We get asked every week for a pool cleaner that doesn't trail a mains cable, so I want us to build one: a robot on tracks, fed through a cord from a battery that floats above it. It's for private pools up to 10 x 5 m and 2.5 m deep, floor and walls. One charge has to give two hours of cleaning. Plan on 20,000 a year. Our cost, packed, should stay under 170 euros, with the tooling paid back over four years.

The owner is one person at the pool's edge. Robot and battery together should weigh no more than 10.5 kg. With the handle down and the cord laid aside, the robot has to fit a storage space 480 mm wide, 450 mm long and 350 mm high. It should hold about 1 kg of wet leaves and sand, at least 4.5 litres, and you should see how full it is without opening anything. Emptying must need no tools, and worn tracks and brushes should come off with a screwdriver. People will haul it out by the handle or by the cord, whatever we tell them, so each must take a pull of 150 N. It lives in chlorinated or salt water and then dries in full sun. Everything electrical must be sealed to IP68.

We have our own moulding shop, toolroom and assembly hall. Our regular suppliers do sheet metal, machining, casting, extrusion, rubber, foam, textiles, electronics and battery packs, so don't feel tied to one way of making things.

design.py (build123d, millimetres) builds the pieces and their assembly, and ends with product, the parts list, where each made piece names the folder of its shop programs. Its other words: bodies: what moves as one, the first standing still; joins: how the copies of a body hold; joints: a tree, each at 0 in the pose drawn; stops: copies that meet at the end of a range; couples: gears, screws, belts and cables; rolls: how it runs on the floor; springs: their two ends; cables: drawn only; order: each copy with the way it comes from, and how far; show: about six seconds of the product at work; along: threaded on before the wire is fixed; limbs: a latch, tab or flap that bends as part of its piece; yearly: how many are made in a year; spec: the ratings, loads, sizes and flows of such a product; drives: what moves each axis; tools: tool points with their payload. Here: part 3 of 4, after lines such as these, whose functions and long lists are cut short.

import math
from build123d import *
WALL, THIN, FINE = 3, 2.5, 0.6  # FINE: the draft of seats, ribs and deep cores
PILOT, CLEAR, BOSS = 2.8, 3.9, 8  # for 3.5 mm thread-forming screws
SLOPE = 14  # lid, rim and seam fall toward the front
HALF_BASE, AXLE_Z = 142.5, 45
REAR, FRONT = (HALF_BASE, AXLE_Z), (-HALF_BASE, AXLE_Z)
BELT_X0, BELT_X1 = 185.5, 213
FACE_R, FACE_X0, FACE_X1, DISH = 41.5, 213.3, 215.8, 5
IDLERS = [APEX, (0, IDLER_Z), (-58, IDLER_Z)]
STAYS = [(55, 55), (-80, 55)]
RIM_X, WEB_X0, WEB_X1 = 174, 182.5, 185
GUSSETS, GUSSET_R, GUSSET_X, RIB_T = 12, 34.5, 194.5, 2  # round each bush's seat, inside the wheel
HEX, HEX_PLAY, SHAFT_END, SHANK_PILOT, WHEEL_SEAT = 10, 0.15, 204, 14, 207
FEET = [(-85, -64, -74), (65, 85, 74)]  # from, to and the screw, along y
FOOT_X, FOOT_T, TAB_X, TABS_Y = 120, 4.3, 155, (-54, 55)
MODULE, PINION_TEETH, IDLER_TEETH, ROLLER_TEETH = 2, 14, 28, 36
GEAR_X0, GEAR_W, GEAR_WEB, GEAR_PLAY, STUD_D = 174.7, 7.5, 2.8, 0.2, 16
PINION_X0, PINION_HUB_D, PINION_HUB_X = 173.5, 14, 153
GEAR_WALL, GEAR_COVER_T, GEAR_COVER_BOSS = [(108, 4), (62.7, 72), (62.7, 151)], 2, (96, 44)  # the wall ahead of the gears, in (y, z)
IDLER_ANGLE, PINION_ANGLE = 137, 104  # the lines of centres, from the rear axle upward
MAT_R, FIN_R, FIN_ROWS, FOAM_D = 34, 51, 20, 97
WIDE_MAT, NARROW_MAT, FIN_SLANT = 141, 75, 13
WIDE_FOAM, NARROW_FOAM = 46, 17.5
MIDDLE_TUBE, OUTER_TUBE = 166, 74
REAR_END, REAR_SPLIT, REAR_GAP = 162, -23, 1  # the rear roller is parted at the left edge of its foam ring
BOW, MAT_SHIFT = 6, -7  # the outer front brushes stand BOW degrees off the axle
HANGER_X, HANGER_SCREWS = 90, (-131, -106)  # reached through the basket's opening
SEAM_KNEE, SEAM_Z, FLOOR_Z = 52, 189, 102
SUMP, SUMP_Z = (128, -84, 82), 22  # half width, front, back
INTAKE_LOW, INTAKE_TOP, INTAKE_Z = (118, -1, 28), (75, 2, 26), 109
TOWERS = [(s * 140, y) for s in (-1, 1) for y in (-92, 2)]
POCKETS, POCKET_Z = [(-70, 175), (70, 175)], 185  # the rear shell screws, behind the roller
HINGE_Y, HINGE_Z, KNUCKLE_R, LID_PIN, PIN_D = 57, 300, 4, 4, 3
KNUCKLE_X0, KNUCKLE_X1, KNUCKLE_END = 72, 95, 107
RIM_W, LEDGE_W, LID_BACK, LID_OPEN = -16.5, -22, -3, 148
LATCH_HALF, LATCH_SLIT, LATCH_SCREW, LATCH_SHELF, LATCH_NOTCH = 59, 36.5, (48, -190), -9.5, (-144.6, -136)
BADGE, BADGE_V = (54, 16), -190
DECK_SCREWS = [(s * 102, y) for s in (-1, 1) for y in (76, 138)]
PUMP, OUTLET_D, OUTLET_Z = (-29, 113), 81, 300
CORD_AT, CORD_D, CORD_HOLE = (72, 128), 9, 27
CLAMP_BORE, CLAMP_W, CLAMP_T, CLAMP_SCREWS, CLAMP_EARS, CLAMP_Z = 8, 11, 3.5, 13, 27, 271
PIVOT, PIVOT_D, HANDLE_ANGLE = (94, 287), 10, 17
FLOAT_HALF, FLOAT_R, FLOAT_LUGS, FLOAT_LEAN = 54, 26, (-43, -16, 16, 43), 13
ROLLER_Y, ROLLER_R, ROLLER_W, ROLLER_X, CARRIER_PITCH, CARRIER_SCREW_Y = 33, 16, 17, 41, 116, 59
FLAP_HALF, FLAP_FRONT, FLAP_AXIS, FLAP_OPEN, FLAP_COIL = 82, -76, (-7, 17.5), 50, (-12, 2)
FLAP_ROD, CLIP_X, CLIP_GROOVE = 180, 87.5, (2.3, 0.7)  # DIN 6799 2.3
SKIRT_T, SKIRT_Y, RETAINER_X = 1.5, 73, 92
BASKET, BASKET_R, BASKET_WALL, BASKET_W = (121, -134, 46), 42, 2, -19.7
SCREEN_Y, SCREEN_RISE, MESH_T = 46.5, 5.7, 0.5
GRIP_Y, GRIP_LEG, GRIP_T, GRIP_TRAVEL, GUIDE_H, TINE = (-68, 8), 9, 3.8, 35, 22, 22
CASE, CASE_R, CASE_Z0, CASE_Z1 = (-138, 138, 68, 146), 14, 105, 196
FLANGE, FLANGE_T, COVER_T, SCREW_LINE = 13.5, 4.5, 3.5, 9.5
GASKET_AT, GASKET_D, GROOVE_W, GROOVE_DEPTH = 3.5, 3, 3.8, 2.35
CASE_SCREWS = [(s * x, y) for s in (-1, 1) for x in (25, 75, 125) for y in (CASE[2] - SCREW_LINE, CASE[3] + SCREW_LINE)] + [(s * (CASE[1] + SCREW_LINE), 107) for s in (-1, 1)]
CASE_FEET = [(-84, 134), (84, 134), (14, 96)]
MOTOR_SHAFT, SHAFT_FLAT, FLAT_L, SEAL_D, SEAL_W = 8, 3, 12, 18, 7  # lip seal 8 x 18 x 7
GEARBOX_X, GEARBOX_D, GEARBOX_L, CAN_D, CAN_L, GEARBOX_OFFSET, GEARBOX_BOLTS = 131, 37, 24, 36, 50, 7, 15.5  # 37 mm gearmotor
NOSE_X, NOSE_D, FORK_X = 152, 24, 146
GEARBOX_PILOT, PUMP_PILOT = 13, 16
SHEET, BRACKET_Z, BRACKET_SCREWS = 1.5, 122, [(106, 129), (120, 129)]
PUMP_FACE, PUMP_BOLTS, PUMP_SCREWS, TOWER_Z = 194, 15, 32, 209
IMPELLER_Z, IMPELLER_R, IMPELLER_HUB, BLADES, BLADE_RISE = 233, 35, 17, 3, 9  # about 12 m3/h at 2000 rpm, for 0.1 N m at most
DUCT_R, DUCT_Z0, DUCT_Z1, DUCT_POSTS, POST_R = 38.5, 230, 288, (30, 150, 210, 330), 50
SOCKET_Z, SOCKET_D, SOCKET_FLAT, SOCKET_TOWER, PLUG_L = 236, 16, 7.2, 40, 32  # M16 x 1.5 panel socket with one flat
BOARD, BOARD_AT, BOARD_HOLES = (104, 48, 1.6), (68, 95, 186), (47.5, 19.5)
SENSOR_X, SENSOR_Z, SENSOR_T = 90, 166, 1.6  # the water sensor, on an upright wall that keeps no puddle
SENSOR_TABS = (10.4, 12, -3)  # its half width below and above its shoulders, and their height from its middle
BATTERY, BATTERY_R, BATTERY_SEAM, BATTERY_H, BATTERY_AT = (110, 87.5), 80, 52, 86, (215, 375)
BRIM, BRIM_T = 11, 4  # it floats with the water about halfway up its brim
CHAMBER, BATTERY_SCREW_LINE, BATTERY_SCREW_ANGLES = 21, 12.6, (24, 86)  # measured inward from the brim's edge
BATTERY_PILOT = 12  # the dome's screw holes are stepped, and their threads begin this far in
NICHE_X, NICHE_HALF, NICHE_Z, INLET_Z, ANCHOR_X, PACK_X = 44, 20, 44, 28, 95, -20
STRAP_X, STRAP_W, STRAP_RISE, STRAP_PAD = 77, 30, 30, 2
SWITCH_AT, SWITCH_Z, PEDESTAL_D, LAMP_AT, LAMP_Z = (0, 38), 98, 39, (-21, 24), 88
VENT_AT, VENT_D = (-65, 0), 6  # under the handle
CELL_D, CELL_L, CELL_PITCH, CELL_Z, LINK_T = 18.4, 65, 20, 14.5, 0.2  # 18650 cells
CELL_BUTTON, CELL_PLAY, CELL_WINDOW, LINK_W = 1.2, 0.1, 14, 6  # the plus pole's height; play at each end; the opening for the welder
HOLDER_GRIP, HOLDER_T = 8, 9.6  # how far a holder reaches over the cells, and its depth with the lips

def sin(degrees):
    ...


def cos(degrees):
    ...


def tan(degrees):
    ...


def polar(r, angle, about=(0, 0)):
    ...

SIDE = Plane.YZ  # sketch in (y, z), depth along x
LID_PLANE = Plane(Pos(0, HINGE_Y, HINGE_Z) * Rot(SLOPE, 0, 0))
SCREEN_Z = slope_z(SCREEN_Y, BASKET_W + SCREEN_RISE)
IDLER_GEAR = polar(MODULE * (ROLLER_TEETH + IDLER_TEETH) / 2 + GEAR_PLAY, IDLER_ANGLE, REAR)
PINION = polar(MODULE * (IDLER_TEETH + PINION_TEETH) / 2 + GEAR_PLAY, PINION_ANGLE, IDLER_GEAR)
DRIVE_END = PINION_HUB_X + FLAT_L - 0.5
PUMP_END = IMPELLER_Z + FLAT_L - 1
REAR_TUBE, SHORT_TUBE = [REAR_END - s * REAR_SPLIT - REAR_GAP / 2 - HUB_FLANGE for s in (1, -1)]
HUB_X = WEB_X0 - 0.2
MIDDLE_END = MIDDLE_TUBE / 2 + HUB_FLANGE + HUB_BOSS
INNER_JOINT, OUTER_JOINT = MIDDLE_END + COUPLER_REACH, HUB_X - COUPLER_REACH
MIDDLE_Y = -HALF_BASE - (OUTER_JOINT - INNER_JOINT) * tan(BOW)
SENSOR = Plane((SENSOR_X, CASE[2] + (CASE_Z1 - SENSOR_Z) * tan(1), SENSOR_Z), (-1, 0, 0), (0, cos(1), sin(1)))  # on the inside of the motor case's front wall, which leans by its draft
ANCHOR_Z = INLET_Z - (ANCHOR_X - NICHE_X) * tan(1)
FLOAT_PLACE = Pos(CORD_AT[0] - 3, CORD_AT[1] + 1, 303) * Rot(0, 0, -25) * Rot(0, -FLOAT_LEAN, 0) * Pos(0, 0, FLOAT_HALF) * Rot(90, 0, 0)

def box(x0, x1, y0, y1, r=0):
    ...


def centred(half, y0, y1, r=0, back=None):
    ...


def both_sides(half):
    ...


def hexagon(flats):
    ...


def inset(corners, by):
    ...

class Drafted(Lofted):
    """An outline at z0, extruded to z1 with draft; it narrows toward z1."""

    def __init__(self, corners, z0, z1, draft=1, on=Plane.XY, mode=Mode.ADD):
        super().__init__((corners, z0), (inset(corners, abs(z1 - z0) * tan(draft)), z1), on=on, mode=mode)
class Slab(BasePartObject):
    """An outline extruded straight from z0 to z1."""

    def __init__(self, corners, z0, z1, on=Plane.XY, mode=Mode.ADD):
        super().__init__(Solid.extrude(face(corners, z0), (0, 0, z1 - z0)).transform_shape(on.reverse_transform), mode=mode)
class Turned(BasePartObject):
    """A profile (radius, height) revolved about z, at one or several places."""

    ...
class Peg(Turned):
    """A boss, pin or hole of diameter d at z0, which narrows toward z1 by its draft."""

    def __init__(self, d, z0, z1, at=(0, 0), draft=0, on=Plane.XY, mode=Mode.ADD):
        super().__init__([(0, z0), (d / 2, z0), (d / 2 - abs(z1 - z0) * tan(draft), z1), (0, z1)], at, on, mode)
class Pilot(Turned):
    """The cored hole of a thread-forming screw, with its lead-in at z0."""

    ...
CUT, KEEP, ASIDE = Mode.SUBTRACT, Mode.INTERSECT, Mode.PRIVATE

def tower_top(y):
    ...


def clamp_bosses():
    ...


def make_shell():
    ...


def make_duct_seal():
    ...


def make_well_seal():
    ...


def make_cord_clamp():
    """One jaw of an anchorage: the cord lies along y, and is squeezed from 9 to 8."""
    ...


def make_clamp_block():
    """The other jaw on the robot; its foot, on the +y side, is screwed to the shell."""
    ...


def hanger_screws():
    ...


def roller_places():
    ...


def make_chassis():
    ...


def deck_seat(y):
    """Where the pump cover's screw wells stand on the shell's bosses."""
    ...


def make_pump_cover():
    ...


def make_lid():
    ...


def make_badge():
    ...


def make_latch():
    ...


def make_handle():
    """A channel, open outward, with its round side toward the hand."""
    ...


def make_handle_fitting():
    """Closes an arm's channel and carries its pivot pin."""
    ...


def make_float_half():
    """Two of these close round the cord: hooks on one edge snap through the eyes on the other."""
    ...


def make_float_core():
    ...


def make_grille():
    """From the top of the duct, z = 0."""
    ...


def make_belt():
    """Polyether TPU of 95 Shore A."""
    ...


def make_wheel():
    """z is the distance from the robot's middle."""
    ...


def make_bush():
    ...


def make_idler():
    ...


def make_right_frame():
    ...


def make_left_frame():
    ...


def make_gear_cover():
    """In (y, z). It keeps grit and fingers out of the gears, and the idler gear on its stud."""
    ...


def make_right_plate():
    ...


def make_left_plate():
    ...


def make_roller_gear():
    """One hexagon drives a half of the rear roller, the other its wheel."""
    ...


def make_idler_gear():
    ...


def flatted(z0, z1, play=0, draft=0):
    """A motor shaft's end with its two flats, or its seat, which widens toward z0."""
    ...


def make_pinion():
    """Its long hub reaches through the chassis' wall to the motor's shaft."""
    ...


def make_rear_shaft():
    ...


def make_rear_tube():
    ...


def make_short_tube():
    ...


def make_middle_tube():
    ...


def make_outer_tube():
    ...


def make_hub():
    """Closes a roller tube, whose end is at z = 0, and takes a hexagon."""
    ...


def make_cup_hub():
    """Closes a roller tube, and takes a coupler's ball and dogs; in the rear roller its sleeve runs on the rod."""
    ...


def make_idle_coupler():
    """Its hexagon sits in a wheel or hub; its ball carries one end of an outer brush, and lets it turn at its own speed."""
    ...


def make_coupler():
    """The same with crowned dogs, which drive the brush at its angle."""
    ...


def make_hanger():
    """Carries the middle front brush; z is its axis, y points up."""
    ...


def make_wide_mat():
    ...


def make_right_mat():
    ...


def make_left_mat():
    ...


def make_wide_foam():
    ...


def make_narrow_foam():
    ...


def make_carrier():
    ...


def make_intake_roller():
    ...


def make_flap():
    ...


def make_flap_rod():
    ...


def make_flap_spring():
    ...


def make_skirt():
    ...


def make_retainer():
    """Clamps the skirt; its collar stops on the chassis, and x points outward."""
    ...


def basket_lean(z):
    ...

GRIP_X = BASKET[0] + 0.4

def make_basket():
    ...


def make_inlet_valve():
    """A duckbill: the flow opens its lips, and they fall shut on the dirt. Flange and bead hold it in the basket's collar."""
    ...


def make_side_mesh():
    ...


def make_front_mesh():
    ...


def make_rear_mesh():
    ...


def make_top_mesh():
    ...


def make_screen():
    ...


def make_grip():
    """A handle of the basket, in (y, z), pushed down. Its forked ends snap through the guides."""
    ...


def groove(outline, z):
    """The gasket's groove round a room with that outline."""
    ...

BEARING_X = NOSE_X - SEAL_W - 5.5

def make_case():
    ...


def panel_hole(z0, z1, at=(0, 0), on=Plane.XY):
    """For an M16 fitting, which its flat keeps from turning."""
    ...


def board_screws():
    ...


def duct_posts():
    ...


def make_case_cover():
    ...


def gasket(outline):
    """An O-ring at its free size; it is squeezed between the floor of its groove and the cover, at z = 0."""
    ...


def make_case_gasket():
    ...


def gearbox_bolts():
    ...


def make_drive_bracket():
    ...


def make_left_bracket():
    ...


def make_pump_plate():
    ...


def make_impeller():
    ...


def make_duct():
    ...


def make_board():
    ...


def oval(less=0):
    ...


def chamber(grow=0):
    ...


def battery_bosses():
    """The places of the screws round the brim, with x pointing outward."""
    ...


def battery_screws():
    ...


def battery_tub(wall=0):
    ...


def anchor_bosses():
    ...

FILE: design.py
HOLDER_X, HOLDER_HALF, HOLDER_TOP = CELL_L / 2 - HOLDER_GRIP, 2 * CELL_PITCH + 2, CELL_Z + 1.5 * CELL_PITCH + 2
# The seats of the cord's socket and the charging socket, on walls that lean by their draft
INLET = Plane(Pos(NICHE_X - (NICHE_Z - INLET_Z) * tan(1), 0, INLET_Z) * Rot(0, 91, 0))
CHARGE_INLET = Plane(Rot(0, 0, -90) * Pos(BATTERY[1] - CHAMBER + THIN - (BATTERY_SEAM - INLET_Z) * tan(1), 0, INLET_Z) * Rot(0, 91, 0))


def socket_holes(reach=1):
    """Square to the mould's pull, so that slides can draw them."""
    return [panel_hole(-THIN - 1, reach, on=Plane(seat.location * Rot(0, -1, 0))) for seat in (INLET, CHARGE_INLET)]

def make_battery_base():
    seam, stop = BATTERY_SEAM, HOLDER_X + HOLDER_T + 0.2
    with BuildPart() as base:
        Drafted(oval(), seam - BRIM, seam, 4)
        fillet(base.edges().group_by(Axis.Z)[-1], 2.5)
        Drafted(oval(THIN), seam - BRIM, seam - BRIM_T, 4, mode=CUT)
        add(battery_tub())
        Drafted(chamber(GASKET_AT - GROOVE_W / 2), seam, seam + THIN, 6)  # centres the dome over its gasket
        add([battery_tub(THIN), Slab(chamber(), seam, seam + THIN, mode=ASIDE), groove(chamber(), seam), *socket_holes()], mode=CUT)
        Peg(CLEAR, seam - BRIM_T, seam, battery_screws(), mode=CUT)
        Peg(BOSS, seam - BRIM_T, ANCHOR_Z + CLAMP_T, anchor_bosses(), 1)
        Pilot(ANCHOR_Z + CLAMP_T, seam - BRIM_T - 1, anchor_bosses())
        with Locations((PACK_X, 0)):
            for s in (-1, 1):  # ribs round the cell holders
                Drafted(centred(stop + 2.4, s * (HOLDER_HALF + 0.2), s * (HOLDER_HALF + 2.2)), THIN, 12)
                Drafted(box(s * stop, s * (stop + RIB_T), -HOLDER_HALF - 1, HOLDER_HALF + 1), THIN, 8)
                for t in (-1, 1):
                    Drafted(box(s * (HOLDER_X - 2.2), s * (HOLDER_X - 0.2), t * (HOLDER_HALF - 4.5), t * (HOLDER_HALF + 1)), THIN, 8)
    return base.part


def dome_form(wall=0):
    with BuildPart(mode=ASIDE) as form:
        Drafted(oval(4 + wall), BATTERY_SEAM, BATTERY_H - wall, 6)
        fillet(form.edges().group_by(Axis.Z)[-1], 19 - wall)
    return form.part


def make_battery_dome():
    seam, ceiling = BATTERY_SEAM, BATTERY_H - THIN
    strap = [(s * STRAP_X, 0) for s in (-1, 1)]
    with BuildPart() as dome:
        add(dome_form())
        add(dome_form(THIN), mode=CUT)
        wall = Drafted(chamber(GASKET_AT + 1.1), seam, BATTERY_H, -FINE, mode=ASIDE) - Drafted(chamber(GASKET_AT - 1.6), seam, BATTERY_H, FINE, mode=ASIDE)
        boss = Drafted([(-5, -1.4), (3.3, -5, 3.2), (3.3, 5, 3.2), (-5, 1.4)], seam, BATTERY_H, -FINE, mode=ASIDE)  # it grows out of that wall
        add((wall + [place * boss for place in battery_bosses()]) & dome_form(1))
        Peg(4.2, seam, seam + BATTERY_PILOT, battery_screws(), FINE, mode=CUT)
        Pilot(seam + BATTERY_PILOT, ceiling - 4.5, battery_screws())
        for s in (-1, 1):  # ribs that hold the cell holders down
            for y in (-20, 12):
                Drafted(box(PACK_X + s * (HOLDER_X - 1), PACK_X + s * (HOLDER_X + 9), y - 1.2, y + 1.2), ceiling, HOLDER_TOP + 0.1, FINE)
        Peg(PEDESTAL_D, BATTERY_H, SWITCH_Z, SWITCH_AT, 6)
        Peg(PEDESTAL_D - 2 * THIN + 0.5, ceiling, SWITCH_Z - THIN, SWITCH_AT, 6, mode=CUT)
        Peg(11, BATTERY_H, LAMP_Z, LAMP_AT, 6)
        Peg(BOSS, ceiling, ceiling - STRAP_PAD, strap, 1)
        Peg(CLEAR, ceiling - STRAP_PAD, BATTERY_H, strap, mode=CUT)
        add(panel_hole(SWITCH_Z - THIN, SWITCH_Z, SWITCH_AT), mode=CUT)
        Peg(5.1, ceiling - 1, LAMP_Z, LAMP_AT, mode=CUT)
        Peg(VENT_D, ceiling - 1, BATTERY_H, VENT_AT, mode=CUT)
    return dome.part


STRAP_ARCH, STRAP_GROOVE = [(62, 0), (0, STRAP_RISE + 11, 62), (-62, 0)], 1.15


def strap_form(wall=0):
    end = STRAP_X + 13
    top = [(-end, 0), (-end + 1, 11, 4), (-58, 11, 30), (0, STRAP_RISE + 19, 75), (58, 11, 30), (end - 1, 11, 4), (end, 0)]
    profile = [(-end, -9), *inset(top, wall)[1:-1], (end, -9)] if wall else top + STRAP_ARCH
    return Slab(profile, -20, 20, Plane.XZ, ASIDE) & Drafted(centred(end - wall, wall - STRAP_W / 2, STRAP_W / 2 - wall, 13 - wall), 0, 50, 1.5, mode=ASIDE)


def make_battery_handle():
    feet = [(s * STRAP_X, 0) for s in (-1, 1)]
    with BuildPart() as handle:
        add(strap_form())
        add(strap_form(THIN), mode=CUT)
        Peg(9.6, 0, 9, feet, -1)
        Peg(7.4, 0, STRAP_GROOVE, feet, mode=CUT)  # for an O-ring 4 x 1.5
        Pilot(STRAP_GROOVE, 9, feet)
    return handle.part


def cell_places():
    return [((k - 1.5) * CELL_PITCH, CELL_Z + row * CELL_PITCH) for row in (0, 1) for k in range(4)]


def cell_pockets():
    """Shallower at a plus pole, so that each floor meets the rim of its cell."""
    return [Peg(CELL_D + 0.25, HOLDER_GRIP + CELL_PLAY - CELL_BUTTON * (plus > 0), 0, at, -FINE, mode=ASIDE) for at, plus in SERIES]


def make_cell_holder():
    """Its lips hold the cells endwise, so that no knock goes through the links."""
    (x0, z0), *_, (x1, z1) = cell_places()
    half = LINK_W / 2 + 0.5
    link_ways = [box(x0, x1, z - half, z + half) for z in (z0, z1)] + [box(x - half, x + half, z0, z1) for x in (x0, x1)]
    with BuildPart() as holder:
        Drafted(centred(HOLDER_HALF, THIN, HOLDER_TOP, 9), 0, HOLDER_T, FINE)
        add(cell_pockets(), mode=CUT)
        Peg(CELL_WINDOW, HOLDER_T, 0, cell_places(), FINE, mode=CUT)
        for outline in link_ways:
            Drafted(outline, HOLDER_T, HOLDER_GRIP - CELL_PLAY, FINE, mode=CUT)
        Peg(5, 0, HOLDER_T, [(k * CELL_PITCH, CELL_Z + CELL_PITCH / 2) for k in (-1, 0, 1)], -FINE, mode=CUT)
        Peg(3, 0, HOLDER_T, [(k * CELL_PITCH, z) for k in (-1, 0, 1) for z in (THIN + 3.2, HOLDER_TOP - 3.2)] + [(s * (HOLDER_HALF - 3.2), CELL_Z + CELL_PITCH / 2) for s in (-1, 1)], -FINE, mode=CUT)
    return holder.part


def link_outline():
    return centred(CELL_PITCH / 2 + 4, -LINK_W / 2, LINK_W / 2, 1)


def make_cell_link():
    with BuildPart() as link:  # nickel-plated strip
        Slab(link_outline(), 0, LINK_T)
    return link.part


def make_battery_gasket():
    return gasket(chamber())


# ---------------------------------------------------------------- bought parts


def tapping_screw(d, length):
    with BuildPart() as screw:
        Turned([(0, -length), (0.1 * d, -length), (d / 2, 0.8 * d - length), (d / 2, 0), (0.95 * d, 0), (0.95 * d, 0.83 * d, 0.45 * d), (0, 0.83 * d)])
        for turn in (0, 90):
            Slab(centred(0.45 * d, -0.1 * d, 0.1 * d), 0.45 * d, d, Plane.XY.rotated((0, 0, turn)), CUT)
    return screw.part


def pan_screw(length, d=4):
    r, head, height = d / 2, *{3: (2.8, 2.4), 4: (4, 3.1)}[d]
    with BuildPart() as screw:  # ISO 7045
        Turned([(0, -length), (0.78 * r, -length), (r, d / 8 - length), (r, 0), (head, 0), (head, height, 0.45 * d), (0, height)])
        for turn in (0, 90):
            Slab(centred(r, -0.1 * d, 0.1 * d), height / 2, d, Plane.XY.rotated((0, 0, turn)), CUT)
    return screw.part


def knurled_pin(d, length, start, end):
    with BuildPart() as pin:
        Turned([(0, 0), (0.4 * d, 0), (d / 2, 0.1 * d), (d / 2, length - 0.1 * d), (0.4 * d, length), (0, length)])
        Peg(d + 0.09, start, end)
    return pin.part


def e_clip():
    with BuildPart() as clip:  # DIN 6799 2.3
        Turned(box(CLIP_GROOVE[0] / 2, 3, 0, 0.6))
        Slab(box(0, 4, -0.97, 0.97), 0, 0.6, mode=CUT)
    return clip.part


def ring(bore, outside, width):
    with BuildPart() as part:
        Turned(box(bore / 2, outside / 2, 0, width))
    return part.part


def lip_seal():
    with BuildPart() as seal:
        Turned([(SEAL_D / 2, 0), (SEAL_D / 2, SEAL_W), (7.6, SEAL_W), (7.6, 1.6), (5.6, 1.6), (5.6, 5.6), (4.6, 5.6), (4, 4.6), (4, 4), (4.5, 2.5), (4.5, 0)])
    return seal.part


def motor_shaft(start, end):
    """Ends in two flats, which stop short of the seal, and an M4 hole."""
    with BuildPart() as shaft:
        Peg(MOTOR_SHAFT, start, end - FLAT_L)
        add(flatted(end - FLAT_L, end))
        Peg(4, end, end - 10, mode=CUT)
    return shaft.part


GEARMOTOR_BOLTS = [polar(GEARBOX_BOLTS, angle, (0, GEARBOX_OFFSET)) for angle in (90, 210, 330)]
TERMINAL_X, TERMINAL_R = GEARBOX_X - GEARBOX_L - CAN_L - 5, 12


def gearmotor():
    """From its face; the shaft lies on z."""
    box_r, can_r, back = GEARBOX_D / 2, CAN_D / 2, -GEARBOX_L - CAN_L
    with BuildPart() as motor:
        Turned([(0, 0), (box_r, 0, 0.5), (box_r, -GEARBOX_L), (can_r, -GEARBOX_L), (can_r, back, 2), (6.5, back), (6.5, back - 4, 1), (0, back - 4)], (0, GEARBOX_OFFSET))
        Peg(GEARBOX_PILOT, 0, 4)
        Peg(MOTOR_SHAFT + 0.06, -20, 4, mode=CUT)
        Peg(3, 0, -6, GEARMOTOR_BOLTS, mode=CUT)
        for x in (-TERMINAL_R, TERMINAL_R):  # terminals
            Slab(box(x - 0.4, x + 0.4, GEARBOX_OFFSET - 2, GEARBOX_OFFSET + 2), back, TERMINAL_X - GEARBOX_X)
    return motor.part


def pump_motor():
    with BuildPart() as motor:
        Turned([(4.03, -60), (4.03, 4.5), (PUMP_PILOT / 2 - 0.4, 4.5), (PUMP_PILOT / 2, 4.1), (PUMP_PILOT / 2, 0), (26, 0, 2), (26, -76, 3), (9, -76), (9, -80, 1), (0, -80), (0, -60)])
        Peg(4, 0, -9, [(s * PUMP_BOLTS, 0) for s in (-1, 1)], mode=CUT)
        for z in (-62, -70):  # terminals
            Slab(box(25, 31, -2, 2), z, z + 0.8, Plane.XY.rotated((0, 0, 35)))
    return motor.part


def panel_part(top):
    """A sealed M16 x 1.5 fitting whose flange lies on z = 0."""
    with BuildPart() as part:
        Turned([(0, -16), (6, -16), (6, -12), (SOCKET_D / 2, -12), (SOCKET_D / 2, 1.5), (10.5, 1.5), (10.5, 0), (11, 0), (11, 3), *top])
        Slab(box(SOCKET_FLAT, SOCKET_D / 2 + 1, -5, 5), -13, 0, mode=CUT)
        for x in (-2.5, 2.5):  # solder tags
            Slab(box(x - 0.4, x + 0.4, -1.5, 1.5), -16, -20)
    return part.part


def socket():
    return panel_part([(9, 3), (9, 13), (6, 13), (6, 4), (0, 4)])


def switch():
    return panel_part([(10, 3), (10, 12, 1), (7, 12), (6.5, 22, 3), (0, 22)])


def panel_seal():
    with BuildPart() as seal:  # O-ring 16 x 2 in the flange's groove
        with Locations((0, 0, 0.75)):
            Torus(SOCKET_D / 2 + 1, 1)
    return seal.part


def strap_seal():
    with BuildPart() as seal:  # O-ring 4 x 1.5
        Torus(2.75, 0.75)
    return seal.part


def vent_patch():
    with BuildPart() as patch:
        Peg(2 * VENT_D, 0, 0.3)
    return patch.part


def socket_cap():
    with BuildPart() as cap:
        Turned([(0, 13), (9, 13), (9, 4), (11.5, 4), (11.5, 16, 1.5), (0, 16)])
    return cap.part


def panel_nut():
    with BuildPart() as nut:
        Slab(hexagon(22), 0, 4)
        Peg(SOCKET_D, 0, 4, mode=CUT)
    return nut.part


def plug():
    with BuildPart() as part:
        Turned([(0, 4.5), (5.9, 4.5), (5.9, 13), (9, 13), (9, 4), (11.5, 4), (11.5, 24, 2), (8, 24), (6.5, PLUG_L, 1), (0, PLUG_L)])
    return part.part


def cord_tail():
    """The cord from its plug, through the clamp, to the float's lower collar."""
    start, collar = Vector(*CORD_AT, CLAMP_Z + CLAMP_W + 1), Plane(FLOAT_PLACE * Pos(0, -FLOAT_HALF, 0) * Rot(-90, 0, 0))
    with BuildPart() as cord:
        with BuildLine():
            Spline(start, collar.origin - collar.z_dir, tangents=((0, 0, 1), collar.z_dir))
        with BuildSketch(Plane(start)):
            Circle(CORD_D / 2)
        sweep()
        Peg(CORD_D, SOCKET_Z + PLUG_L, start.Z, CORD_AT)
        Peg(CORD_D, -1, 6, on=collar)
    return cord.part


CORD_END = ANCHOR_X + CLAMP_W - NICHE_X


def cord_end():
    """The cord from its other plug through the battery's clamp."""
    with BuildPart() as cord:
        Peg(CORD_D, PLUG_L, CORD_END)
    return cord.part


def cell():
    rim = CELL_L - CELL_BUTTON
    with BuildPart() as part:
        Turned([(0, 0), (8.8, 0), (9.2, 0.5), (9.2, rim - 0.5), (8.8, rim), (3.3, rim), (3.3, CELL_L), (0, CELL_L)])
    return part.part


def lamp():
    with BuildPart() as part:
        Turned([(0, 0), (2.9, 0), (2.9, 1), (2.5, 1), (2.5, 8.6, 2.4), (0, 8.6)])
        Slab(centred(1.5, -0.25, 0.25), -4, 0)
    return part.part


def protection_board():
    with BuildPart() as part:
        Slab(centred(20, -30, 30), 0, 1.6)
        Slab(centred(16, -24, 4), 1.6, 4.2)
        Slab(centred(12, 10, 24), 1.6, 3.2)
    return part.part


def water_sensor():
    """Its electrode lies on z = 0, against the wall."""
    with BuildPart() as part:
        low, high, shoulder = SENSOR_TABS
        Slab(both_sides([(low, -9), (low, shoulder), (high, shoulder), (high, 9)]), 0, SENSOR_T)
        Slab(centred(3, -6, -2), SENSOR_T, SENSOR_T + 1.2)
    return part.part


# ---------------------------------------------------------------- assembly

UP = Rot(180, 0, 0)  # a screw that goes in from below
SIDES = (-1, 1)


def spot(x=0, y=0, z=0):
    """A place on the robot."""
    return Pos(x, y, z + FIN_R - AXLE_Z)  # it stands on straight fins; in use they bend until the tracks bear


def outward(s, x, at, base=spot()):
    """A round piece on side s, x from the middle, at (y, z)."""
    return base * Pos(s * x, *at) * Rot(0, 90 * s, 0)


def outer_brush(s):
    """The middle of an outer front roller; z points outward along it."""
    return spot(s * (INNER_JOINT + OUTER_JOINT) / 2, (MIDDLE_Y - HALF_BASE) / 2, AXLE_Z) * Rot(0, 0, s * BOW) * Rot(0, 90 * s, 0)


def meshed(turn, teeth, line, mate):
    """How far a gear of mate teeth stands turned, to mesh along line with one that stands at turn."""
    return line + 270 + (180 + (line + 90 - turn) * teeth) / mate


MIDDLE = (MIDDLE_Y, AXLE_Z)
LID_AT = spot() * LID_PLANE.location
SCREEN_AT = spot(0, SCREEN_Y, SCREEN_Z) * Rot(SLOPE, 0, 0)
HANDLE_AT = spot(0, *PIVOT) * Rot(HANDLE_ANGLE, 0, 0)
IDLER_TURN = meshed(0, ROLLER_TEETH, IDLER_ANGLE, IDLER_TEETH)
PINION_TURN = meshed(IDLER_TURN, IDLER_TEETH, PINION_ANGLE, PINION_TEETH)
FLOAT_AT = spot() * FLOAT_PLACE
BATTERY_PLACE = Pos(*BATTERY_AT, 0) * Rot(0, 0, 55)
PACK_AT = BATTERY_PLACE * Pos(PACK_X, 0, 0)
INLET_AT, CHARGE_AT = BATTERY_PLACE * INLET.location, BATTERY_PLACE * CHARGE_INLET.location
PANELS = [(spot(*CORD_AT, SOCKET_Z), WALL), (INLET_AT, THIN), (BATTERY_PLACE * Pos(*SWITCH_AT, SWITCH_Z), THIN), (CHARGE_AT, THIN)]  # each M16 fitting and its wall
CLAMP_AT = spot() * Plane((*CORD_AT, CLAMP_Z + CLAMP_W / 2), (-1, 0, 0), (0, -1, 0)).location
ANCHOR_AT = BATTERY_PLACE * Pos(ANCHOR_X, 0, ANCHOR_Z) * Rot(0, 0, 90)
# The cells in series, each with the end at which its plus lies
SERIES = [(cell_places()[k], (-1) ** n) for n, k in enumerate((0, 1, 2, 3, 7, 6, 5, 4))]


def mesh_on(origin, x_dir, inward):
    """Cloth on the inside of a wall of the basket, which leans by its draft."""
    lean = Vector(inward) * cos(1) + Vector(0, 0, sin(1))
    return spot() * Plane(Vector(origin) + Vector(inward) * (BASKET_WALL + basket_lean(0)), x_dir, lean).location


def link_places():
    """The strips between the cells."""
    ends = [(a, b, plus) for (a, plus), (b, _) in zip(SERIES, SERIES[1:])]
    return [outward(s, CELL_L / 2, ((a[0] + b[0]) / 2, (a[1] + b[1]) / 2), PACK_AT) * Rot(0, 0, 90 * (a[0] != b[0])) for a, b, s in ends]


if __name__ == "__main__":
    short_screw, screw, long_screw, brim_screw = [tapping_screw(3.5, length) for length in (9.5, 13, 16, 25)]
    small_screw, m4 = tapping_screw(2.9, 9.5), pan_screw(10)
    belt, wheel, bush, idler, hub, cup_hub, coupler, hanger = make_belt(), make_wheel(), make_bush(), make_idler(), make_hub(), make_cup_hub(), make_coupler(), make_hanger()
    roller_gear, idler_gear, pinion, gear_cover, drive_motor, drive_shaft = make_roller_gear(), make_idler_gear(), make_pinion(), make_gear_cover(), gearmotor(), motor_shaft(GEARBOX_X - 19.9, DRIVE_END)
    outer_tube, wide_mat, narrow_foam, carrier, roller = make_outer_tube(), make_wide_mat(), make_narrow_foam(), make_carrier(), make_intake_roller()
    retainer, grip, side_mesh, fitting, float_half = make_retainer(), make_grip(), make_side_mesh(), make_handle_fitting(), make_float_half()
    holder, link, one_cell, seal, nut, cord_socket, cord_plug = make_cell_holder(), make_cell_link(), cell(), lip_seal(), panel_nut(), socket(), plug()
    clamp = make_cord_clamp()
    lid_pin, screen_pin, axle = knurled_pin(LID_PIN, 40, 13.5, 26.5), knurled_pin(PIN_D, 14, 10.2, 13.6), knurled_pin(4, 30, 23, 29.5)
    assembly = Compound(children=[
        spot() * make_chassis(),  # Chassis-1
        spot() * make_shell(),  # Shell-1
        *[spot(x, y, tower_top(y) - THIN) * UP * screw for x, y in TOWERS],  # Shell screw
        *[spot(*at, POCKET_Z - THIN) * UP * screw for at in POCKETS],  # Shell screw
        spot(*PUMP, DUCT_Z0 + WALL) * make_duct_seal(),  # Duct seal-1
        spot(*CORD_AT, SOCKET_Z) * make_well_seal(),  # Well seal-1
        spot() * make_pump_cover(),  # Pump cover-1
        *[spot(x, y, deck_seat(y) + THIN) * screw for x, y in DECK_SCREWS],  # Deck screw
        HANDLE_AT * make_handle(),  # Handle-1
        *[HANDLE_AT * turn * fitting for turn in (Rot(0, 180, 0), Pos())],  # Handle fitting
        LID_AT * make_lid(),  # Lid-1
        LID_AT * make_latch(),  # Latch-1
        *[LID_AT * Pos(s * LATCH_SCREW[0], LATCH_SCREW[1], LATCH_SHELF - THIN) * UP * small_screw for s in SIDES],  # Latch screw
        LID_AT * Pos(0, BADGE_V, THIN - 0.6) * make_badge(),  # Badge-1
        *[outward(s, KNUCKLE_END - 41, (HINGE_Y, HINGE_Z)) * lid_pin for s in SIDES],  # Lid pin
        spot() * make_left_frame(),  # Left frame-1
        spot() * make_right_frame(),  # Right frame-1
        spot() * make_left_plate(),  # Left plate-1
        spot() * make_right_plate(),  # Right plate-1
        *[outward(s, WEB_X0, at) * UP * screw for s in SIDES for at in IDLERS + STAYS],  # Plate screw
        *[spot(s * FOOT_X, y, SUMP_Z - WALL) * UP * screw for s in SIDES for _, _, y in FEET],  # Foot screw
        *[spot(s * TAB_X, y, FLOOR_Z - WALL) * UP * screw for s in SIDES for y in TABS_Y],  # Tab screw
        *[outward(s, 0, at) * bush for s in SIDES for at in (REAR, FRONT)],  # Bush
        *[outward(s, (BELT_X0 + FACE_X0) / 2 - 1.1, at) * idler for s in SIDES for at in IDLERS],  # Idler
        *[spot(x) * SIDE.location * belt for x in (-BELT_X1, BELT_X0)],  # Belt
        *[outward(s, 0, at) * wheel for s in SIDES for at in (REAR, FRONT)],  # Wheel
        *[outward(s, WHEEL_SEAT, REAR) * long_screw for s in SIDES],  # Rear wheel screw
        *[outward(s, WHEEL_SEAT, FRONT) * long_screw for s in SIDES],  # Front wheel screw
        outward(1, 0, REAR) * make_rear_shaft(),  # Rear shaft-1
        outward(1, REAR_END - REAR_TUBE / 2, REAR) * make_rear_tube(),  # Rear tube-1
        outward(-1, REAR_END - SHORT_TUBE / 2, REAR) * make_short_tube(),  # Short tube-1
        outward(1, 0, MIDDLE) * make_middle_tube(),  # Middle tube-1
        *[outer_brush(s) * outer_tube for s in SIDES],  # Outer tube
        *[outward(s, end, at) * hub for end, at in ((REAR_END, REAR), (MIDDLE_TUBE / 2, MIDDLE)) for s in SIDES],  # Hub
        *[outer_brush(s) * end * Pos(0, 0, OUTER_TUBE / 2) * cup_hub for s in SIDES for end in (UP, Pos())],  # Cup hub
        *[outward(s, REAR_END - length, REAR) * UP * cup_hub for s, length in zip(SIDES, (SHORT_TUBE, REAR_TUBE))],  # Cup hub
        *[outward(s, (WIDE_FOAM + WIDE_MAT) / 2 + REAR_GAP, REAR) * Rot(0, 0, 90 - 36 * s) * wide_mat for s in SIDES],  # Wide mat
        outward(1, 0, MIDDLE) * wide_mat,  # Wide mat-3
        outer_brush(-1) * Pos(0, 0, MAT_SHIFT) * make_left_mat(),  # Left mat-1
        outer_brush(1) * Pos(0, 0, MAT_SHIFT) * make_right_mat(),  # Right mat-1
        outward(1, 0, REAR) * make_wide_foam(),  # Wide foam ring-1
        *[outward(s, (WIDE_MAT + NARROW_FOAM) / 2, MIDDLE) * narrow_foam for s in SIDES],  # Narrow foam ring
        *[outward(s, HUB_X, FRONT) * coupler for s in SIDES],  # Coupler
        outward(-1, MIDDLE_END, MIDDLE) * UP * coupler,  # Coupler-3
        outward(1, MIDDLE_END, MIDDLE) * UP * make_idle_coupler(),  # Idle coupler-1
        *[spot(s * HANGER_X, *MIDDLE) * SIDE.location * hanger for s in SIDES],  # Hanger
        *[spot(*at, FLOOR_Z + WALL) * screw for at in hanger_screws()],  # Hanger screw
        *[outward(s, GEAR_X0, REAR) * roller_gear for s in SIDES],  # Roller gear
        *[outward(s, GEAR_X0, IDLER_GEAR) * Rot(0, 0, s * IDLER_TURN) * idler_gear for s in SIDES],  # Idler gear
        *[spot(x) * SIDE.location * gear_cover for x in (-RIM_X, RIM_X - GEAR_COVER_T)],  # Gear cover
        *[outward(s, RIM_X - GEAR_COVER_T, at) * UP * short_screw for s in SIDES for at in (IDLER_GEAR, GEAR_COVER_BOSS)],  # Stud screw
        *[outward(s, PINION_X0, PINION) * Rot(0, 0, s * PINION_TURN) * pinion for s in SIDES],  # Pinion
        *[outward(s, DRIVE_END + THIN, PINION) * m4 for s in SIDES],  # Pinion screw
        *[spot(k * CARRIER_PITCH) * carrier for k in (-1, 0, 1)],  # Carrier
        *[spot(k * CARRIER_PITCH, CARRIER_SCREW_Y, SUMP_Z - THIN) * UP * screw for k in (-1, 0, 1)],  # Carrier screw
        *[outward(1, x, (ROLLER_Y, ROLLER_R)) * roller for x in roller_places()],  # Intake roller
        *[outward(s, 27.3, (ROLLER_Y, ROLLER_R), spot(k * CARRIER_PITCH)) * axle for k in (-1, 0, 1) for s in SIDES],  # Roller axle
        spot() * make_flap(),  # Drain flap-1
        outward(1, 0, FLAP_AXIS) * make_flap_rod(),  # Flap rod-1
        *[outward(s, CLIP_X + 0.05, FLAP_AXIS) * Rot(0, 0, 90 + 90 * s) * e_clip() for s in SIDES],  # Rod clip
        spot() * make_flap_spring(),  # Flap spring-1
        spot() * make_skirt(),  # Skirt-1
        *[spot(s * RETAINER_X, SKIRT_Y, SUMP_Z - SKIRT_T) * Rot(0, 0, 90 - 90 * s) * retainer for s in SIDES],  # Retainer
        *[spot(s * RETAINER_X, SKIRT_Y, SUMP_Z - SKIRT_T + 0.2 - THIN) * UP * screw for s in SIDES],  # Retainer screw
        spot() * make_basket(),  # Basket-1
        mesh_on((-BASKET[0], 0, 0), (0, 1, 0), (1, 0, 0)) * side_mesh,  # Side mesh-1
        mesh_on((BASKET[0], 0, 0), (0, -1, 0), (-1, 0, 0)) * Pos(0, 0, MESH_T) * Rot(0, 180, 0) * side_mesh,  # Side mesh-2
        mesh_on((0, BASKET[1], 0), (-1, 0, 0), (0, 1, 0)) * make_front_mesh(),  # Front mesh-1
        mesh_on((0, BASKET[2], 0), (1, 0, 0), (0, -1, 0)) * make_rear_mesh(),  # Rear mesh-1
        spot(0, 0, INTAKE_Z) * make_inlet_valve(),  # Inlet valve-1
        *[spot(s * (GRIP_X + GRIP_T / 2)) * SIDE.location * grip for s in SIDES],  # Basket handle
        SCREEN_AT * make_screen(),  # Screen-1
        SCREEN_AT * Pos(0, 0, -SCREEN_RISE - MESH_T) * make_top_mesh(),  # Top mesh-1
        *[outward(s, BASKET[0] - 12, (SCREEN_Y, SCREEN_Z)) * screen_pin for s in SIDES],  # Screen pin
        spot() * make_case(),  # Motor case-1
        *[spot(*at, FLOOR_Z) * UP * screw for at in CASE_FEET],  # Block screw
        spot(0, 0, CASE_Z1) * make_case_gasket(),  # Case gasket-1
        spot() * make_case_cover(),  # Case cover-1
        *[spot(*at, CASE_Z1 - FLANGE_T) * UP * screw for at in CASE_SCREWS],  # Case screw
        *[outward(s, GEARBOX_X, PINION) * drive_motor for s in SIDES],  # Gearmotor
        *[outward(s, 0, PINION) * Rot(0, 0, s * PINION_TURN) * drive_shaft for s in SIDES],  # Drive shaft
        spot() * make_left_bracket(),  # Left bracket-1
        spot() * make_drive_bracket(),  # Drive bracket-1
        *[outward(s, GEARBOX_X + SHEET, at) * pan_screw(6, 3) for s in SIDES for at in gearbox_bolts()],  # Gearbox screw
        *[spot(s * x, y, BRACKET_Z + SHEET) * short_screw for s in SIDES for x, y in BRACKET_SCREWS],  # Bracket screw
        *[outward(s, BEARING_X, PINION) * ring(11, 16, 5) for s in SIDES],  # Bearing outer
        *[outward(s, BEARING_X, PINION) * ring(8, 10.6, 5) for s in SIDES],  # Bearing inner
        *[outward(s, NOSE_X - SEAL_W, PINION) * seal for s in SIDES],  # Shaft seal
        *[spot(*PUMP, TOWER_Z + 1 + k * SEAL_W) * seal for k in (0, 1)],  # Shaft seal
        spot(*PUMP, PUMP_FACE) * pump_motor(),  # Pump motor-1
        spot(*PUMP, 0) * motor_shaft(PUMP_FACE - 59.9, PUMP_END),  # Pump shaft-1

        spot(*PUMP, PUMP_FACE) * make_pump_plate(),  # Pump plate-1
        *[spot(PUMP[0] + s * PUMP_BOLTS, PUMP[1], PUMP_FACE + SHEET) * pan_screw(8) for s in SIDES],  # Motor screw
        *[spot(PUMP[0] + s * PUMP_SCREWS, PUMP[1], PUMP_FACE) * UP * short_screw for s in SIDES],  # Bracket screw
        spot(*PUMP, IMPELLER_Z) * make_impeller(),  # Impeller-1
        spot(*PUMP, IMPELLER_Z + IMPELLER_HUB - 3) * m4,  # Impeller screw-1
        spot(*PUMP, DUCT_Z0) * make_duct(),  # Duct-1
        *[spot(*at, DUCT_Z0 + WALL) * screw for at in duct_posts()],  # Duct screw
        spot(*PUMP, DUCT_Z1) * make_grille(),  # Grille-1
        spot(*BOARD_AT) * UP * make_board(),  # Control board-1
        *[spot(*at, BOARD_AT[2] - BOARD[2]) * UP * small_screw for at in board_screws()],  # Board screw
        spot() * SENSOR.location * water_sensor(),  # Water sensor-1
        *[place * cord_socket for place in (spot(*CORD_AT, SOCKET_Z), INLET_AT, CHARGE_AT)],  # Socket
        *[place * cord_plug for place in (spot(*CORD_AT, SOCKET_Z), INLET_AT)],  # Plug
        CHARGE_AT * socket_cap(),  # Socket cap-1
        *[place * Pos(0, 0, -wall - 4) * nut for place, wall in PANELS],  # Panel nut
        *[place * panel_seal() for place, _ in PANELS],  # Panel seal
        spot() * cord_tail(),  # Cord-1
        INLET_AT * cord_end(),  # Cord end-1
        CLAMP_AT * make_clamp_block(),  # Clamp block-1
        *[spot(*at, CLAMP_Z + WALL) * screw for at in clamp_bosses()],  # Clamp screw
        *[place * clamp for place in (CLAMP_AT * UP, ANCHOR_AT, ANCHOR_AT * UP)],  # Cord clamp
        *[CLAMP_AT * UP * Pos(s * CLAMP_SCREWS, 0, CLAMP_T) * screw for s in SIDES],  # Clamp screw
        *[ANCHOR_AT * UP * Pos(s * CLAMP_SCREWS, 0, CLAMP_T) * long_screw for s in SIDES],  # Anchor screw
        *[FLOAT_AT * turn * float_half for turn in (Pos(), Rot(0, 180, 0))],  # Float half
        FLOAT_AT * Rot(90, 0, 0) * make_float_core(),  # Float core-1
        BATTERY_PLACE * make_battery_base(),  # Battery base-1
        BATTERY_PLACE * Pos(0, 0, BATTERY_SEAM) * make_battery_gasket(),  # Battery gasket-1
        BATTERY_PLACE * make_battery_dome(),  # Battery dome-1
        *[BATTERY_PLACE * Pos(*at, BATTERY_SEAM - BRIM_T) * UP * brim_screw for at in battery_screws()],  # Battery screw
        BATTERY_PLACE * Pos(0, 0, BATTERY_H) * make_battery_handle(),  # Battery handle-1
        *[BATTERY_PLACE * Pos(s * STRAP_X, 0, BATTERY_H - THIN - STRAP_PAD) * UP * screw for s in SIDES],  # Strap screw
        *[BATTERY_PLACE * Pos(s * STRAP_X, 0, BATTERY_H + STRAP_GROOVE / 2) * strap_seal() for s in SIDES],  # Strap seal
        BATTERY_PLACE * Pos(*VENT_AT, BATTERY_H) * vent_patch(),  # Vent-1
        BATTERY_PLACE * Pos(*SWITCH_AT, SWITCH_Z) * switch(),  # Switch-1
        BATTERY_PLACE * Pos(*LAMP_AT, BATTERY_H - THIN - 1) * lamp(),  # Lamp-1
        *[PACK_AT * Plane((s * HOLDER_X, 0, 0), (0, s, 0), (s, 0, 0)).location * holder for s in SIDES],  # Cell holder
        *[outward(plus, -CELL_L / 2, at, PACK_AT) * one_cell for at, plus in SERIES],  # Cell
        *[place * link for place in link_places()],  # Cell link
        PACK_AT * Pos(0, -8, CELL_Z + CELL_PITCH + CELL_D / 2) * protection_board(),  # Protection board-1
    ])


def made(material, finish, **more):
    return {"material": material, "finish": finish, **more}


BLACK, GREY, BLUE, WHITE = "#1d1d1c plastic", "#3b3e40 plastic", "#3c7fe6 plastic", "#dcdde0 plastic"
MADE = {
    "Chassis": made("ASA", GREY), "Shell": made("ASA", BLACK), "Pump cover": made("ASA", BLACK),
    "Handle": made("PP-GF30", BLUE), "Handle fitting": made("PP-GF30", BLUE),
    "Lid": made("PC", "clear"), "Latch": made("acetal (POM)", BLUE), "Badge": made("ASA", "#a9abad plastic"),
    "Left frame": made("ASA", BLACK), "Right frame": made("ASA", BLACK), "Left plate": made("ASA", "#333331 plastic"), "Right plate": made("ASA", "#333331 plastic"),
    "Bush": made("acetal (POM)", WHITE), "Idler": made("acetal (POM)", BLACK), "Belt": made("TPU", "black rubber"), "Wheel": made("ASA", "#cfd0d2 plastic"),
    "Rear shaft": made("stainless steel 316", "stainless steel"),
    "Rear tube": made("PVC", GREY), "Short tube": made("PVC", GREY), "Middle tube": made("PVC", GREY), "Outer tube": made("PVC", GREY), "Hub": made("ABS", BLACK), "Cup hub": made("ABS", BLACK),
    "Wide mat": made("TPE", BLACK), "Left mat": made("TPE", WHITE), "Right mat": made("TPE", WHITE),
    "Wide foam ring": made("foam", "#aaa8a6 foam"), "Narrow foam ring": made("foam", "#aaa8a6 foam"),  # PVA sponge
    "Coupler": made("acetal (POM)", BLACK), "Idle coupler": made("acetal (POM)", BLACK), "Hanger": made("acetal (POM)", GREY),
    "Roller gear": made("acetal (POM)", "#77797b plastic"), "Idler gear": made("acetal (POM)", WHITE), "Pinion": made("acetal (POM)", WHITE), "Gear cover": made("ASA", BLACK),
    "Carrier": made("ASA", GREY), "Intake roller": made("acetal (POM)", BLACK), "Drain flap": made("ASA", GREY), "Flap rod": made("stainless steel 316", "stainless steel"),
    "Skirt": made("TPE", GREY), "Retainer": made("ASA", GREY),
    "Basket": made("ABS", BLACK), "Screen": made("ABS", BLACK), "Basket handle": made("PP", BLACK), "Inlet valve": made("silicone", "#c9ccd0 plastic"),
    "Side mesh": made("fabric", "#e3e8f2 fabric"), "Front mesh": made("fabric", "#e3e8f2 fabric"), "Rear mesh": made("fabric", "#e3e8f2 fabric"), "Top mesh": made("fabric", "#e3e8f2 fabric"),
    "Motor case": made("PP-GF30", BLACK), "Case cover": made("PP-GF30", BLACK),
    "Drive bracket": made("galvanised steel DX51D", "zinc steel"), "Left bracket": made("galvanised steel DX51D", "zinc steel"), "Pump plate": made("galvanised steel DX51D", "zinc steel"),
    "Impeller": made("PP-GF30", BLACK), "Duct": made("PP", BLACK), "Grille": made("PP", BLACK), "Control board": made("FR4", "green plastic"),
    "Float half": made("PP", BLUE), "Float core": made("foam", "white foam"),  # closed-cell polyethylene
    "Duct seal": made("foam", "black foam"), "Well seal": made("foam", "black foam"),  # closed-cell EPDM
    "Cord clamp": made("PP-GF30", BLACK), "Clamp block": made("PP-GF30", BLACK),
    "Battery base": made("ASA", BLACK), "Battery dome": made("ASA", "#f1f2f4 plastic"), "Battery handle": made("ASA", BLUE),
    "Cell holder": made("PC-ABS V0", BLACK), "Cell link": made("steel DC01", "nickel"),
}


def stainless(grams):
    return {"material": "stainless steel 316", "finish": "stainless steel", "grams": grams}


def thread(male, d, pitch, a, b):
    return {"male": male, "d": d, "pitch": pitch, "from": list(a), "to": list(b)}


def shaft_thread(end):
    return [thread(False, 4, 0.7, (0, 0, end), (0, 0, end - 10))]


GEARMOTOR = "geared DC motor 24 V 6 W, 37 mm, 33:1, 108 rpm, 0.55 N m, 8 mm shaft with two flats"
PUMP_MOTOR = "DC motor 24 V 21 W, 2000 rpm, two ball bearings, 8 mm shaft with two flats"
PANEL_THREAD = thread(True, SOCKET_D, 1.5, (0, 0, 0), (0, 0, -12))
BOUGHT = {
    **{f"{name} screw": {"bought": "TAPPING 3.5x13", "finish": "stainless steel"} for name in ("Shell", "Deck", "Plate", "Foot", "Tab", "Hanger", "Carrier", "Retainer", "Block", "Case", "Duct", "Clamp", "Strap")},
    **{f"{name} screw": {"bought": "TAPPING 3.5x9.5", "finish": "stainless steel"} for name in ("Stud", "Bracket")},
    **{f"{name} screw": {"bought": "TAPPING 2.9x9.5", "finish": "stainless steel"} for name in ("Latch", "Board")},
    **{f"{name} screw": {"bought": "TAPPING 3.5x16", "finish": "stainless steel"} for name in ("Rear wheel", "Front wheel", "Anchor")},
    "Battery screw": {"bought": "TAPPING 3.5x25", "finish": "stainless steel"},
    # All screws are A4; those in the turning shafts have a locking patch (DIN 267-28)
    **{f"{name} screw": {"bought": "ISO7045 M4x10", "finish": "stainless steel"} for name in ("Pinion", "Impeller")},
    "Motor screw": {"bought": "ISO7045 M4x8", "finish": "stainless steel"},
    "Gearbox screw": {"bought": "ISO7045 M3x6", "finish": "stainless steel"},
    "Lid pin": {"bought": "hinge pin 4x40, middle third knurled", **stainless(3.9)},
    "Screen pin": {"bought": "hinge pin 3x14, knurled at one end", **stainless(0.8)},
    "Roller axle": {"bought": "hinge pin 4x30, knurled at one end", **stainless(2.9)},
    "Rod clip": {"bought": "DIN6799 2.3", "finish": "stainless steel"},
    "Flap spring": {"bought": "torsion spring, 0.8 stainless wire, 3.6 bore, 15 coils, fitted wound up by 90 degrees", "material": "stainless spring steel 301", "finish": "stainless steel", "grams": 0.9, "flexible": True},
    "Bearing outer": {"bought": "BEARING 688"}, "Bearing inner": {"bought": "BEARING 688"},
    "Shaft seal": {"bought": "spring-loaded lip seal 8x18x7 NBR", "material": "rubber NBR", "finish": "black rubber", "grams": 3},
    "Case gasket": {"bought": "O-ring 220x3 EPDM 70", "material": "rubber EPDM", "finish": "black rubber", "grams": 6},
    "Battery gasket": {"bought": "O-ring 170x3 EPDM 70", "material": "rubber EPDM", "finish": "black rubber", "grams": 5},
    "Panel seal": {"bought": "O-ring 16x2 EPDM 70", "material": "rubber EPDM", "finish": "black rubber", "grams": 0.2},
    "Strap seal": {"bought": "O-ring 4x1.5 EPDM 70", "material": "rubber EPDM", "finish": "black rubber", "grams": 0.04},
    "Vent": {"bought": "self-adhesive vent patch 12 mm, membrane on polyester backing, IP68, bursts at 0.3 bar from inside", "material": "PET", "finish": "white plastic", "grams": 0.05},
    "Gearmotor": {"bought": GEARMOTOR, "finish": "zinc steel", "grams": 300, "threads": [thread(False, 3, 0.5, (*at, 0), (*at, -6)) for at in GEARMOTOR_BOLTS]},
    "Drive shaft": {"bought": GEARMOTOR, "finish": "stainless steel", "grams": 20, "threads": shaft_thread(DRIVE_END)},
    "Pump motor": {"bought": PUMP_MOTOR, "finish": "zinc steel", "grams": 620, "threads": [thread(False, 4, 0.7, (s * PUMP_BOLTS, 0, 0), (s * PUMP_BOLTS, 0, -9)) for s in SIDES]},
    "Pump shaft": {"bought": PUMP_MOTOR, "finish": "stainless steel", "grams": 45, "threads": shaft_thread(PUMP_END)},
    "Socket": {"bought": "keyed 2-pole panel socket IP68 50 V 10 A, M16", "material": "PA6", "finish": "black plastic", "grams": 12, "threads": [PANEL_THREAD, thread(True, 18, 1, (0, 0, 13), (0, 0, 4))]},
    "Plug": {"bought": "keyed 2-pole cord plug IP68 50 V 10 A with screw collar and cord gland", "material": "PA6", "finish": "black plastic", "grams": 20, "threads": [thread(False, 18, 1, (0, 0, 4), (0, 0, 13))]},
    "Cord": {"bought": "floating cord 2 x 1 mm2, 3 m", "material": "rubber", "finish": "#4a9bf0 plastic", "grams": 3},
    "Cord end": {"bought": "floating cord 2 x 1 mm2, 3 m", "material": "rubber", "finish": "#4a9bf0 plastic", "grams": 2},
    "Socket cap": {"bought": "screw cap IP68 for the panel socket", "material": "PA6", "finish": "black plastic", "grams": 3, "threads": [thread(False, 18, 1, (0, 0, 4), (0, 0, 13))]},
    "Panel nut": {"bought": "panel nut M16x1.5", "material": "PA6", "finish": "black plastic", "grams": 1, "threads": [thread(False, SOCKET_D, 1.5, (0, 0, 0), (0, 0, 4))]},
    "Switch": {"bought": "latching on/off switch IP68 36 V 6 A, M16", "material": "PA6", "finish": "black plastic", "grams": 15, "threads": [PANEL_THREAD]},
    "Lamp": {"bought": "LED 5", "finish": "green plastic"},
    "Water sensor": {"bought": "capacitive water sensor 3.3 V on a shouldered board 24 x 18 x 1.6, reads through 3 mm of plastic", "finish": "green plastic", "grams": 2},
    "Cell": {"bought": "lithium-ion cell 18650, 3.6 V 3200 mAh, nickel-plated steel can, with sleeve and insulating ring", "material": "steel DC01", "finish": "nickel", "grams": 47},
    "Protection board": {"bought": "8S lithium protection board 28.8 V 6 A with fuse, thermistor, balancer, charging input and lamp output", "finish": "green plastic", "grams": 18},
}


def copies(name, *numbers):
    """Name-1 to Name-n for one number, else those listed."""
    return [f"{name}-{k}" for k in (range(1, numbers[0] + 1) if len(numbers) == 1 else numbers)]


def copy(name, s):
    """The left or the right one of a pair."""
    return f"{name}-{(3 + s) // 2}"


def point(place, *at):
    return [round(v, 3) for v in (place * Pos(*at)).position]


def on_robot(*at):
    return point(spot(), *at)


def way(place, *along):
    return [round(v, 4) for v in Vector(point(place, *along)) - place.position]


X, Z, LEFT, DOWN = [1, 0, 0], [0, 0, 1], [-1, 0, 0], [0, 0, -1]
HANDS, ENDS = {-1: "left", 1: "right"}, {-1: "front", 1: "rear"}
IDLER_AXES = [(s, at) for s in SIDES for at in IDLERS]
FLOAT_SWAY, FLOAT_BACK, FLOAT_ASIDE = [0.6, -0.8, 0], -37, 49
HANDLE_RANGE, SCREEN_OPEN, BASKET_LIFT = (-27.3, 142.4), 115.5, 200

BODIES = {
    "chassis": ["Chassis-1"],
    "left roller": ["Short tube-1", "Hub-1", "Cup hub-5", "Wide mat-1", "Roller gear-1", "Wheel-1", "Rear wheel screw-1"],
    "right roller": ["Rear tube-1", "Hub-2", "Cup hub-6", "Wide mat-2", "Wide foam ring-1", "Rear shaft-1", "Roller gear-2", "Wheel-3", "Rear wheel screw-2"],
    **{f"{HANDS[s]} idler gear": [copy("Idler gear", s)] for s in SIDES},
    **{f"{HANDS[s]} pinion": [copy(name, s) for name in ("Pinion", "Pinion screw", "Drive shaft", "Bearing inner")] for s in SIDES},
    "left front wheel": ["Wheel-2", "Coupler-1", "Front wheel screw-1"],
    "right front wheel": ["Wheel-4", "Coupler-2", "Front wheel screw-2"],
    "left brush": ["Outer tube-1", *copies("Cup hub", 1, 2), "Left mat-1"],
    "right brush": ["Outer tube-2", *copies("Cup hub", 3, 4), "Right mat-1"],
    "middle brush": ["Middle tube-1", *copies("Hub", 3, 4), "Wide mat-3", *copies("Narrow foam ring", 2), "Coupler-3", "Idle coupler-1"],
    **{f"idler {k}": [f"Idler-{k}"] for k in range(1, 7)},
    **{f"intake roller {k}": [f"Intake roller-{k}"] for k in range(1, 7)},
    "impeller": ["Impeller-1", "Impeller screw-1", "Pump shaft-1"],
    "lid": ["Lid-1", "Latch-1", "Badge-1", *copies("Latch screw", 2)],
    "handle": ["Handle-1", *copies("Handle fitting", 2)],
    "basket": ["Basket-1", *copies("Side mesh", 2), "Front mesh-1", "Rear mesh-1", "Inlet valve-1", *copies("Screen pin", 2)],
    "screen": ["Screen-1", "Top mesh-1"],
    "left basket handle": ["Basket handle-1"],
    "right basket handle": ["Basket handle-2"],
    "drain flap": ["Drain flap-1"],
    "cord float": [*copies("Float half", 2), "Float core-1"],
}

JOINS = [
    *[[f"Bush-{k}", f"{'Left' if k < 3 else 'Right'} frame-1", "press"] for k in range(1, 5)],  # the wheels keep them in
    *[[f"Hub-{k}", f"{tube} tube-1", "glue"] for k, tube in enumerate(("Short", "Rear", "Middle", "Middle"), 1)],  # solvent cement
    *[[f"Cup hub-{k}", tube, "glue"] for k, tube in enumerate(["Outer tube-1"] * 2 + ["Outer tube-2"] * 2 + ["Short tube-1", "Rear tube-1"], 1)],
    # Mats and rings are 2% smaller than their tubes, and grip by their stretch
    ["Wide mat-1", "Short tube-1", "clamp"], ["Wide mat-2", "Rear tube-1", "clamp"], ["Wide foam ring-1", "Rear tube-1", "clamp"],
    *[[soft, "Middle tube-1", "clamp"] for soft in ("Wide mat-3", *copies("Narrow foam ring", 2))],
    ["Left mat-1", "Outer tube-1", "clamp"], ["Right mat-1", "Outer tube-2", "clamp"],
    *[[end, "Handle-1", "weld"] for end in copies("Handle fitting", 2)],  # ultrasonic
    ["Badge-1", "Lid-1", "glue"], *[[pin, "Pump cover-1", "press"] for pin in copies("Lid pin", 2)],
    *[[f"Roller axle-{k}", f"Carrier-{(k + 1) // 2}", "press"] for k in range(1, 7)],
    *[[cloth, "Basket-1", "glue"] for cloth in (*copies("Side mesh", 2), "Front mesh-1", "Rear mesh-1")], ["Top mesh-1", "Screen-1", "glue"],  # melted into the frames
    ["Inlet valve-1", "Basket-1", "snap"], *[[pin, "Basket-1", "press"] for pin in copies("Screen pin", 2)],
    *[[bearing, "Motor case-1", "press"] for bearing in copies("Bearing outer", 2)],  # between its shoulder and the seal
    *[[lip, "Motor case-1", "press"] for lip in copies("Shaft seal", 2)],  # the water pushes them on to their shoulders
    *[[lip, "Case cover-1", "press"] for lip in copies("Shaft seal", 3, 4)],  # with grease between them
    ["Cord-1", "Cord clamp-1", "clamp"], ["Cord end-1", "Cord clamp-3", "clamp"], ["Vent-1", "Battery dome-1", "glue"],
    ["Grille-1", "Duct-1", "snap"], ["Float half-1", "Float half-2", "snap"], ["Cord-1", "Float half-1", "clamp"], ["Float core-1", "Float half-1", "clamp"],
    ["Cord-1", "Plug-1", "glue"], ["Cord end-1", "Plug-2", "glue"],  # the plug's gland grips and seals the cord
    ["Lamp-1", "Battery dome-1", "glue"], ["Protection board-1", "Cell-6", "glue"],  # potted; insulating foam tape
    ["Water sensor-1", "Motor case-1", "press"],  # in its rails, flat against the wall
    *[[f"Cell link-{k}", f"Cell-{k + n}", "weld"] for k in range(1, 8) for n in (0, 1)],  # spot welds
]


def hinge(name, at, axis=X, on="chassis", place=spot(), **more):
    return {"name": name, "type": "hinge", "on": on, "moves": name, "at": point(place, *at), "axis": axis, **more}


def slide(name, at, travel, axis=Z, on="chassis", place=spot(), **more):
    return {**hinge(name, at, axis, on, place, **more), "type": "slide", "range": [0, travel]}


UNLATCHED = {"left latch leg": 6, "right latch leg": 6}
OPENED = {**UNLATCHED, "lid": 127}
JOINTS = [
    *[hinge(f"{HANDS[s]} roller", (s * 195, *REAR)) for s in SIDES],
    *[hinge(f"{HANDS[s]} idler gear", (s * (GEAR_X0 + GEAR_W / 2), *IDLER_GEAR)) for s in SIDES],
    *[hinge(f"{HANDS[s]} pinion", (s * BEARING_X, *PINION)) for s in SIDES],
    *[hinge(f"{HANDS[s]} front wheel", (s * 195, *FRONT)) for s in SIDES],
    *[hinge(f"{HANDS[s]} brush", (0, 0, 0), way(outer_brush(s), 0, 0, s), place=outer_brush(s)) for s in SIDES],
    hinge("middle brush", (0, *MIDDLE)),
    *[hinge(f"idler {k}", (s * 198, *at)) for k, (s, at) in enumerate(IDLER_AXES, 1)],
    *[hinge(f"intake roller {k}", (x, ROLLER_Y, ROLLER_R)) for k, x in enumerate(roller_places(), 1)],
    hinge("impeller", (*PUMP, PUMP_FACE), Z),  # counter-clockwise from above, it drives the water up and tightens its screw
    hinge("lid", (0, HINGE_Y, HINGE_Z), LEFT, range=[0, LID_OPEN], after={**UNLATCHED, "handle": HANDLE_RANGE[0], "cord float": FLOAT_BACK}, holds_by="hand"),
    hinge("handle", (0, *PIVOT), range=list(HANDLE_RANGE), after={"cord float": FLOAT_ASIDE}, holds_by="posed"),  # let go, it sinks back on to the shell
    slide("basket", (0, -40, INTAKE_Z), BASKET_LIFT, after=OPENED, comes_out=True, holds_by="hand"),  # the shut lid holds it down
    hinge("screen", (0, SCREEN_Y, SCREEN_Z), LEFT, "basket", range=[0, SCREEN_OPEN], after={"lid": OPENED["lid"], "basket": GRIP_TRAVEL, "screen tab": 5}, holds_by="hand"),  # its tab is reached once the basket is raised
    *[slide(f"{HANDS[s]} basket handle", (s * (GRIP_X + GRIP_T / 2), sum(GRIP_Y) / 2, 250), GRIP_TRAVEL, on="basket", after=OPENED, holds_by="hand") for s in SIDES],
    hinge("drain flap", (0, *FLAP_AXIS), range=[0, FLAP_OPEN], lifted=True),
    hinge("cord float", (0, -FLOAT_HALF - 4, 0), FLOAT_SWAY, place=FLOAT_AT, range=[FLOAT_BACK, FLOAT_ASIDE], after={"handle": HANDLE_RANGE[0]}, flexes="Cord-1"),  # the cord bends any way, and the float gives way to lid and handle
]
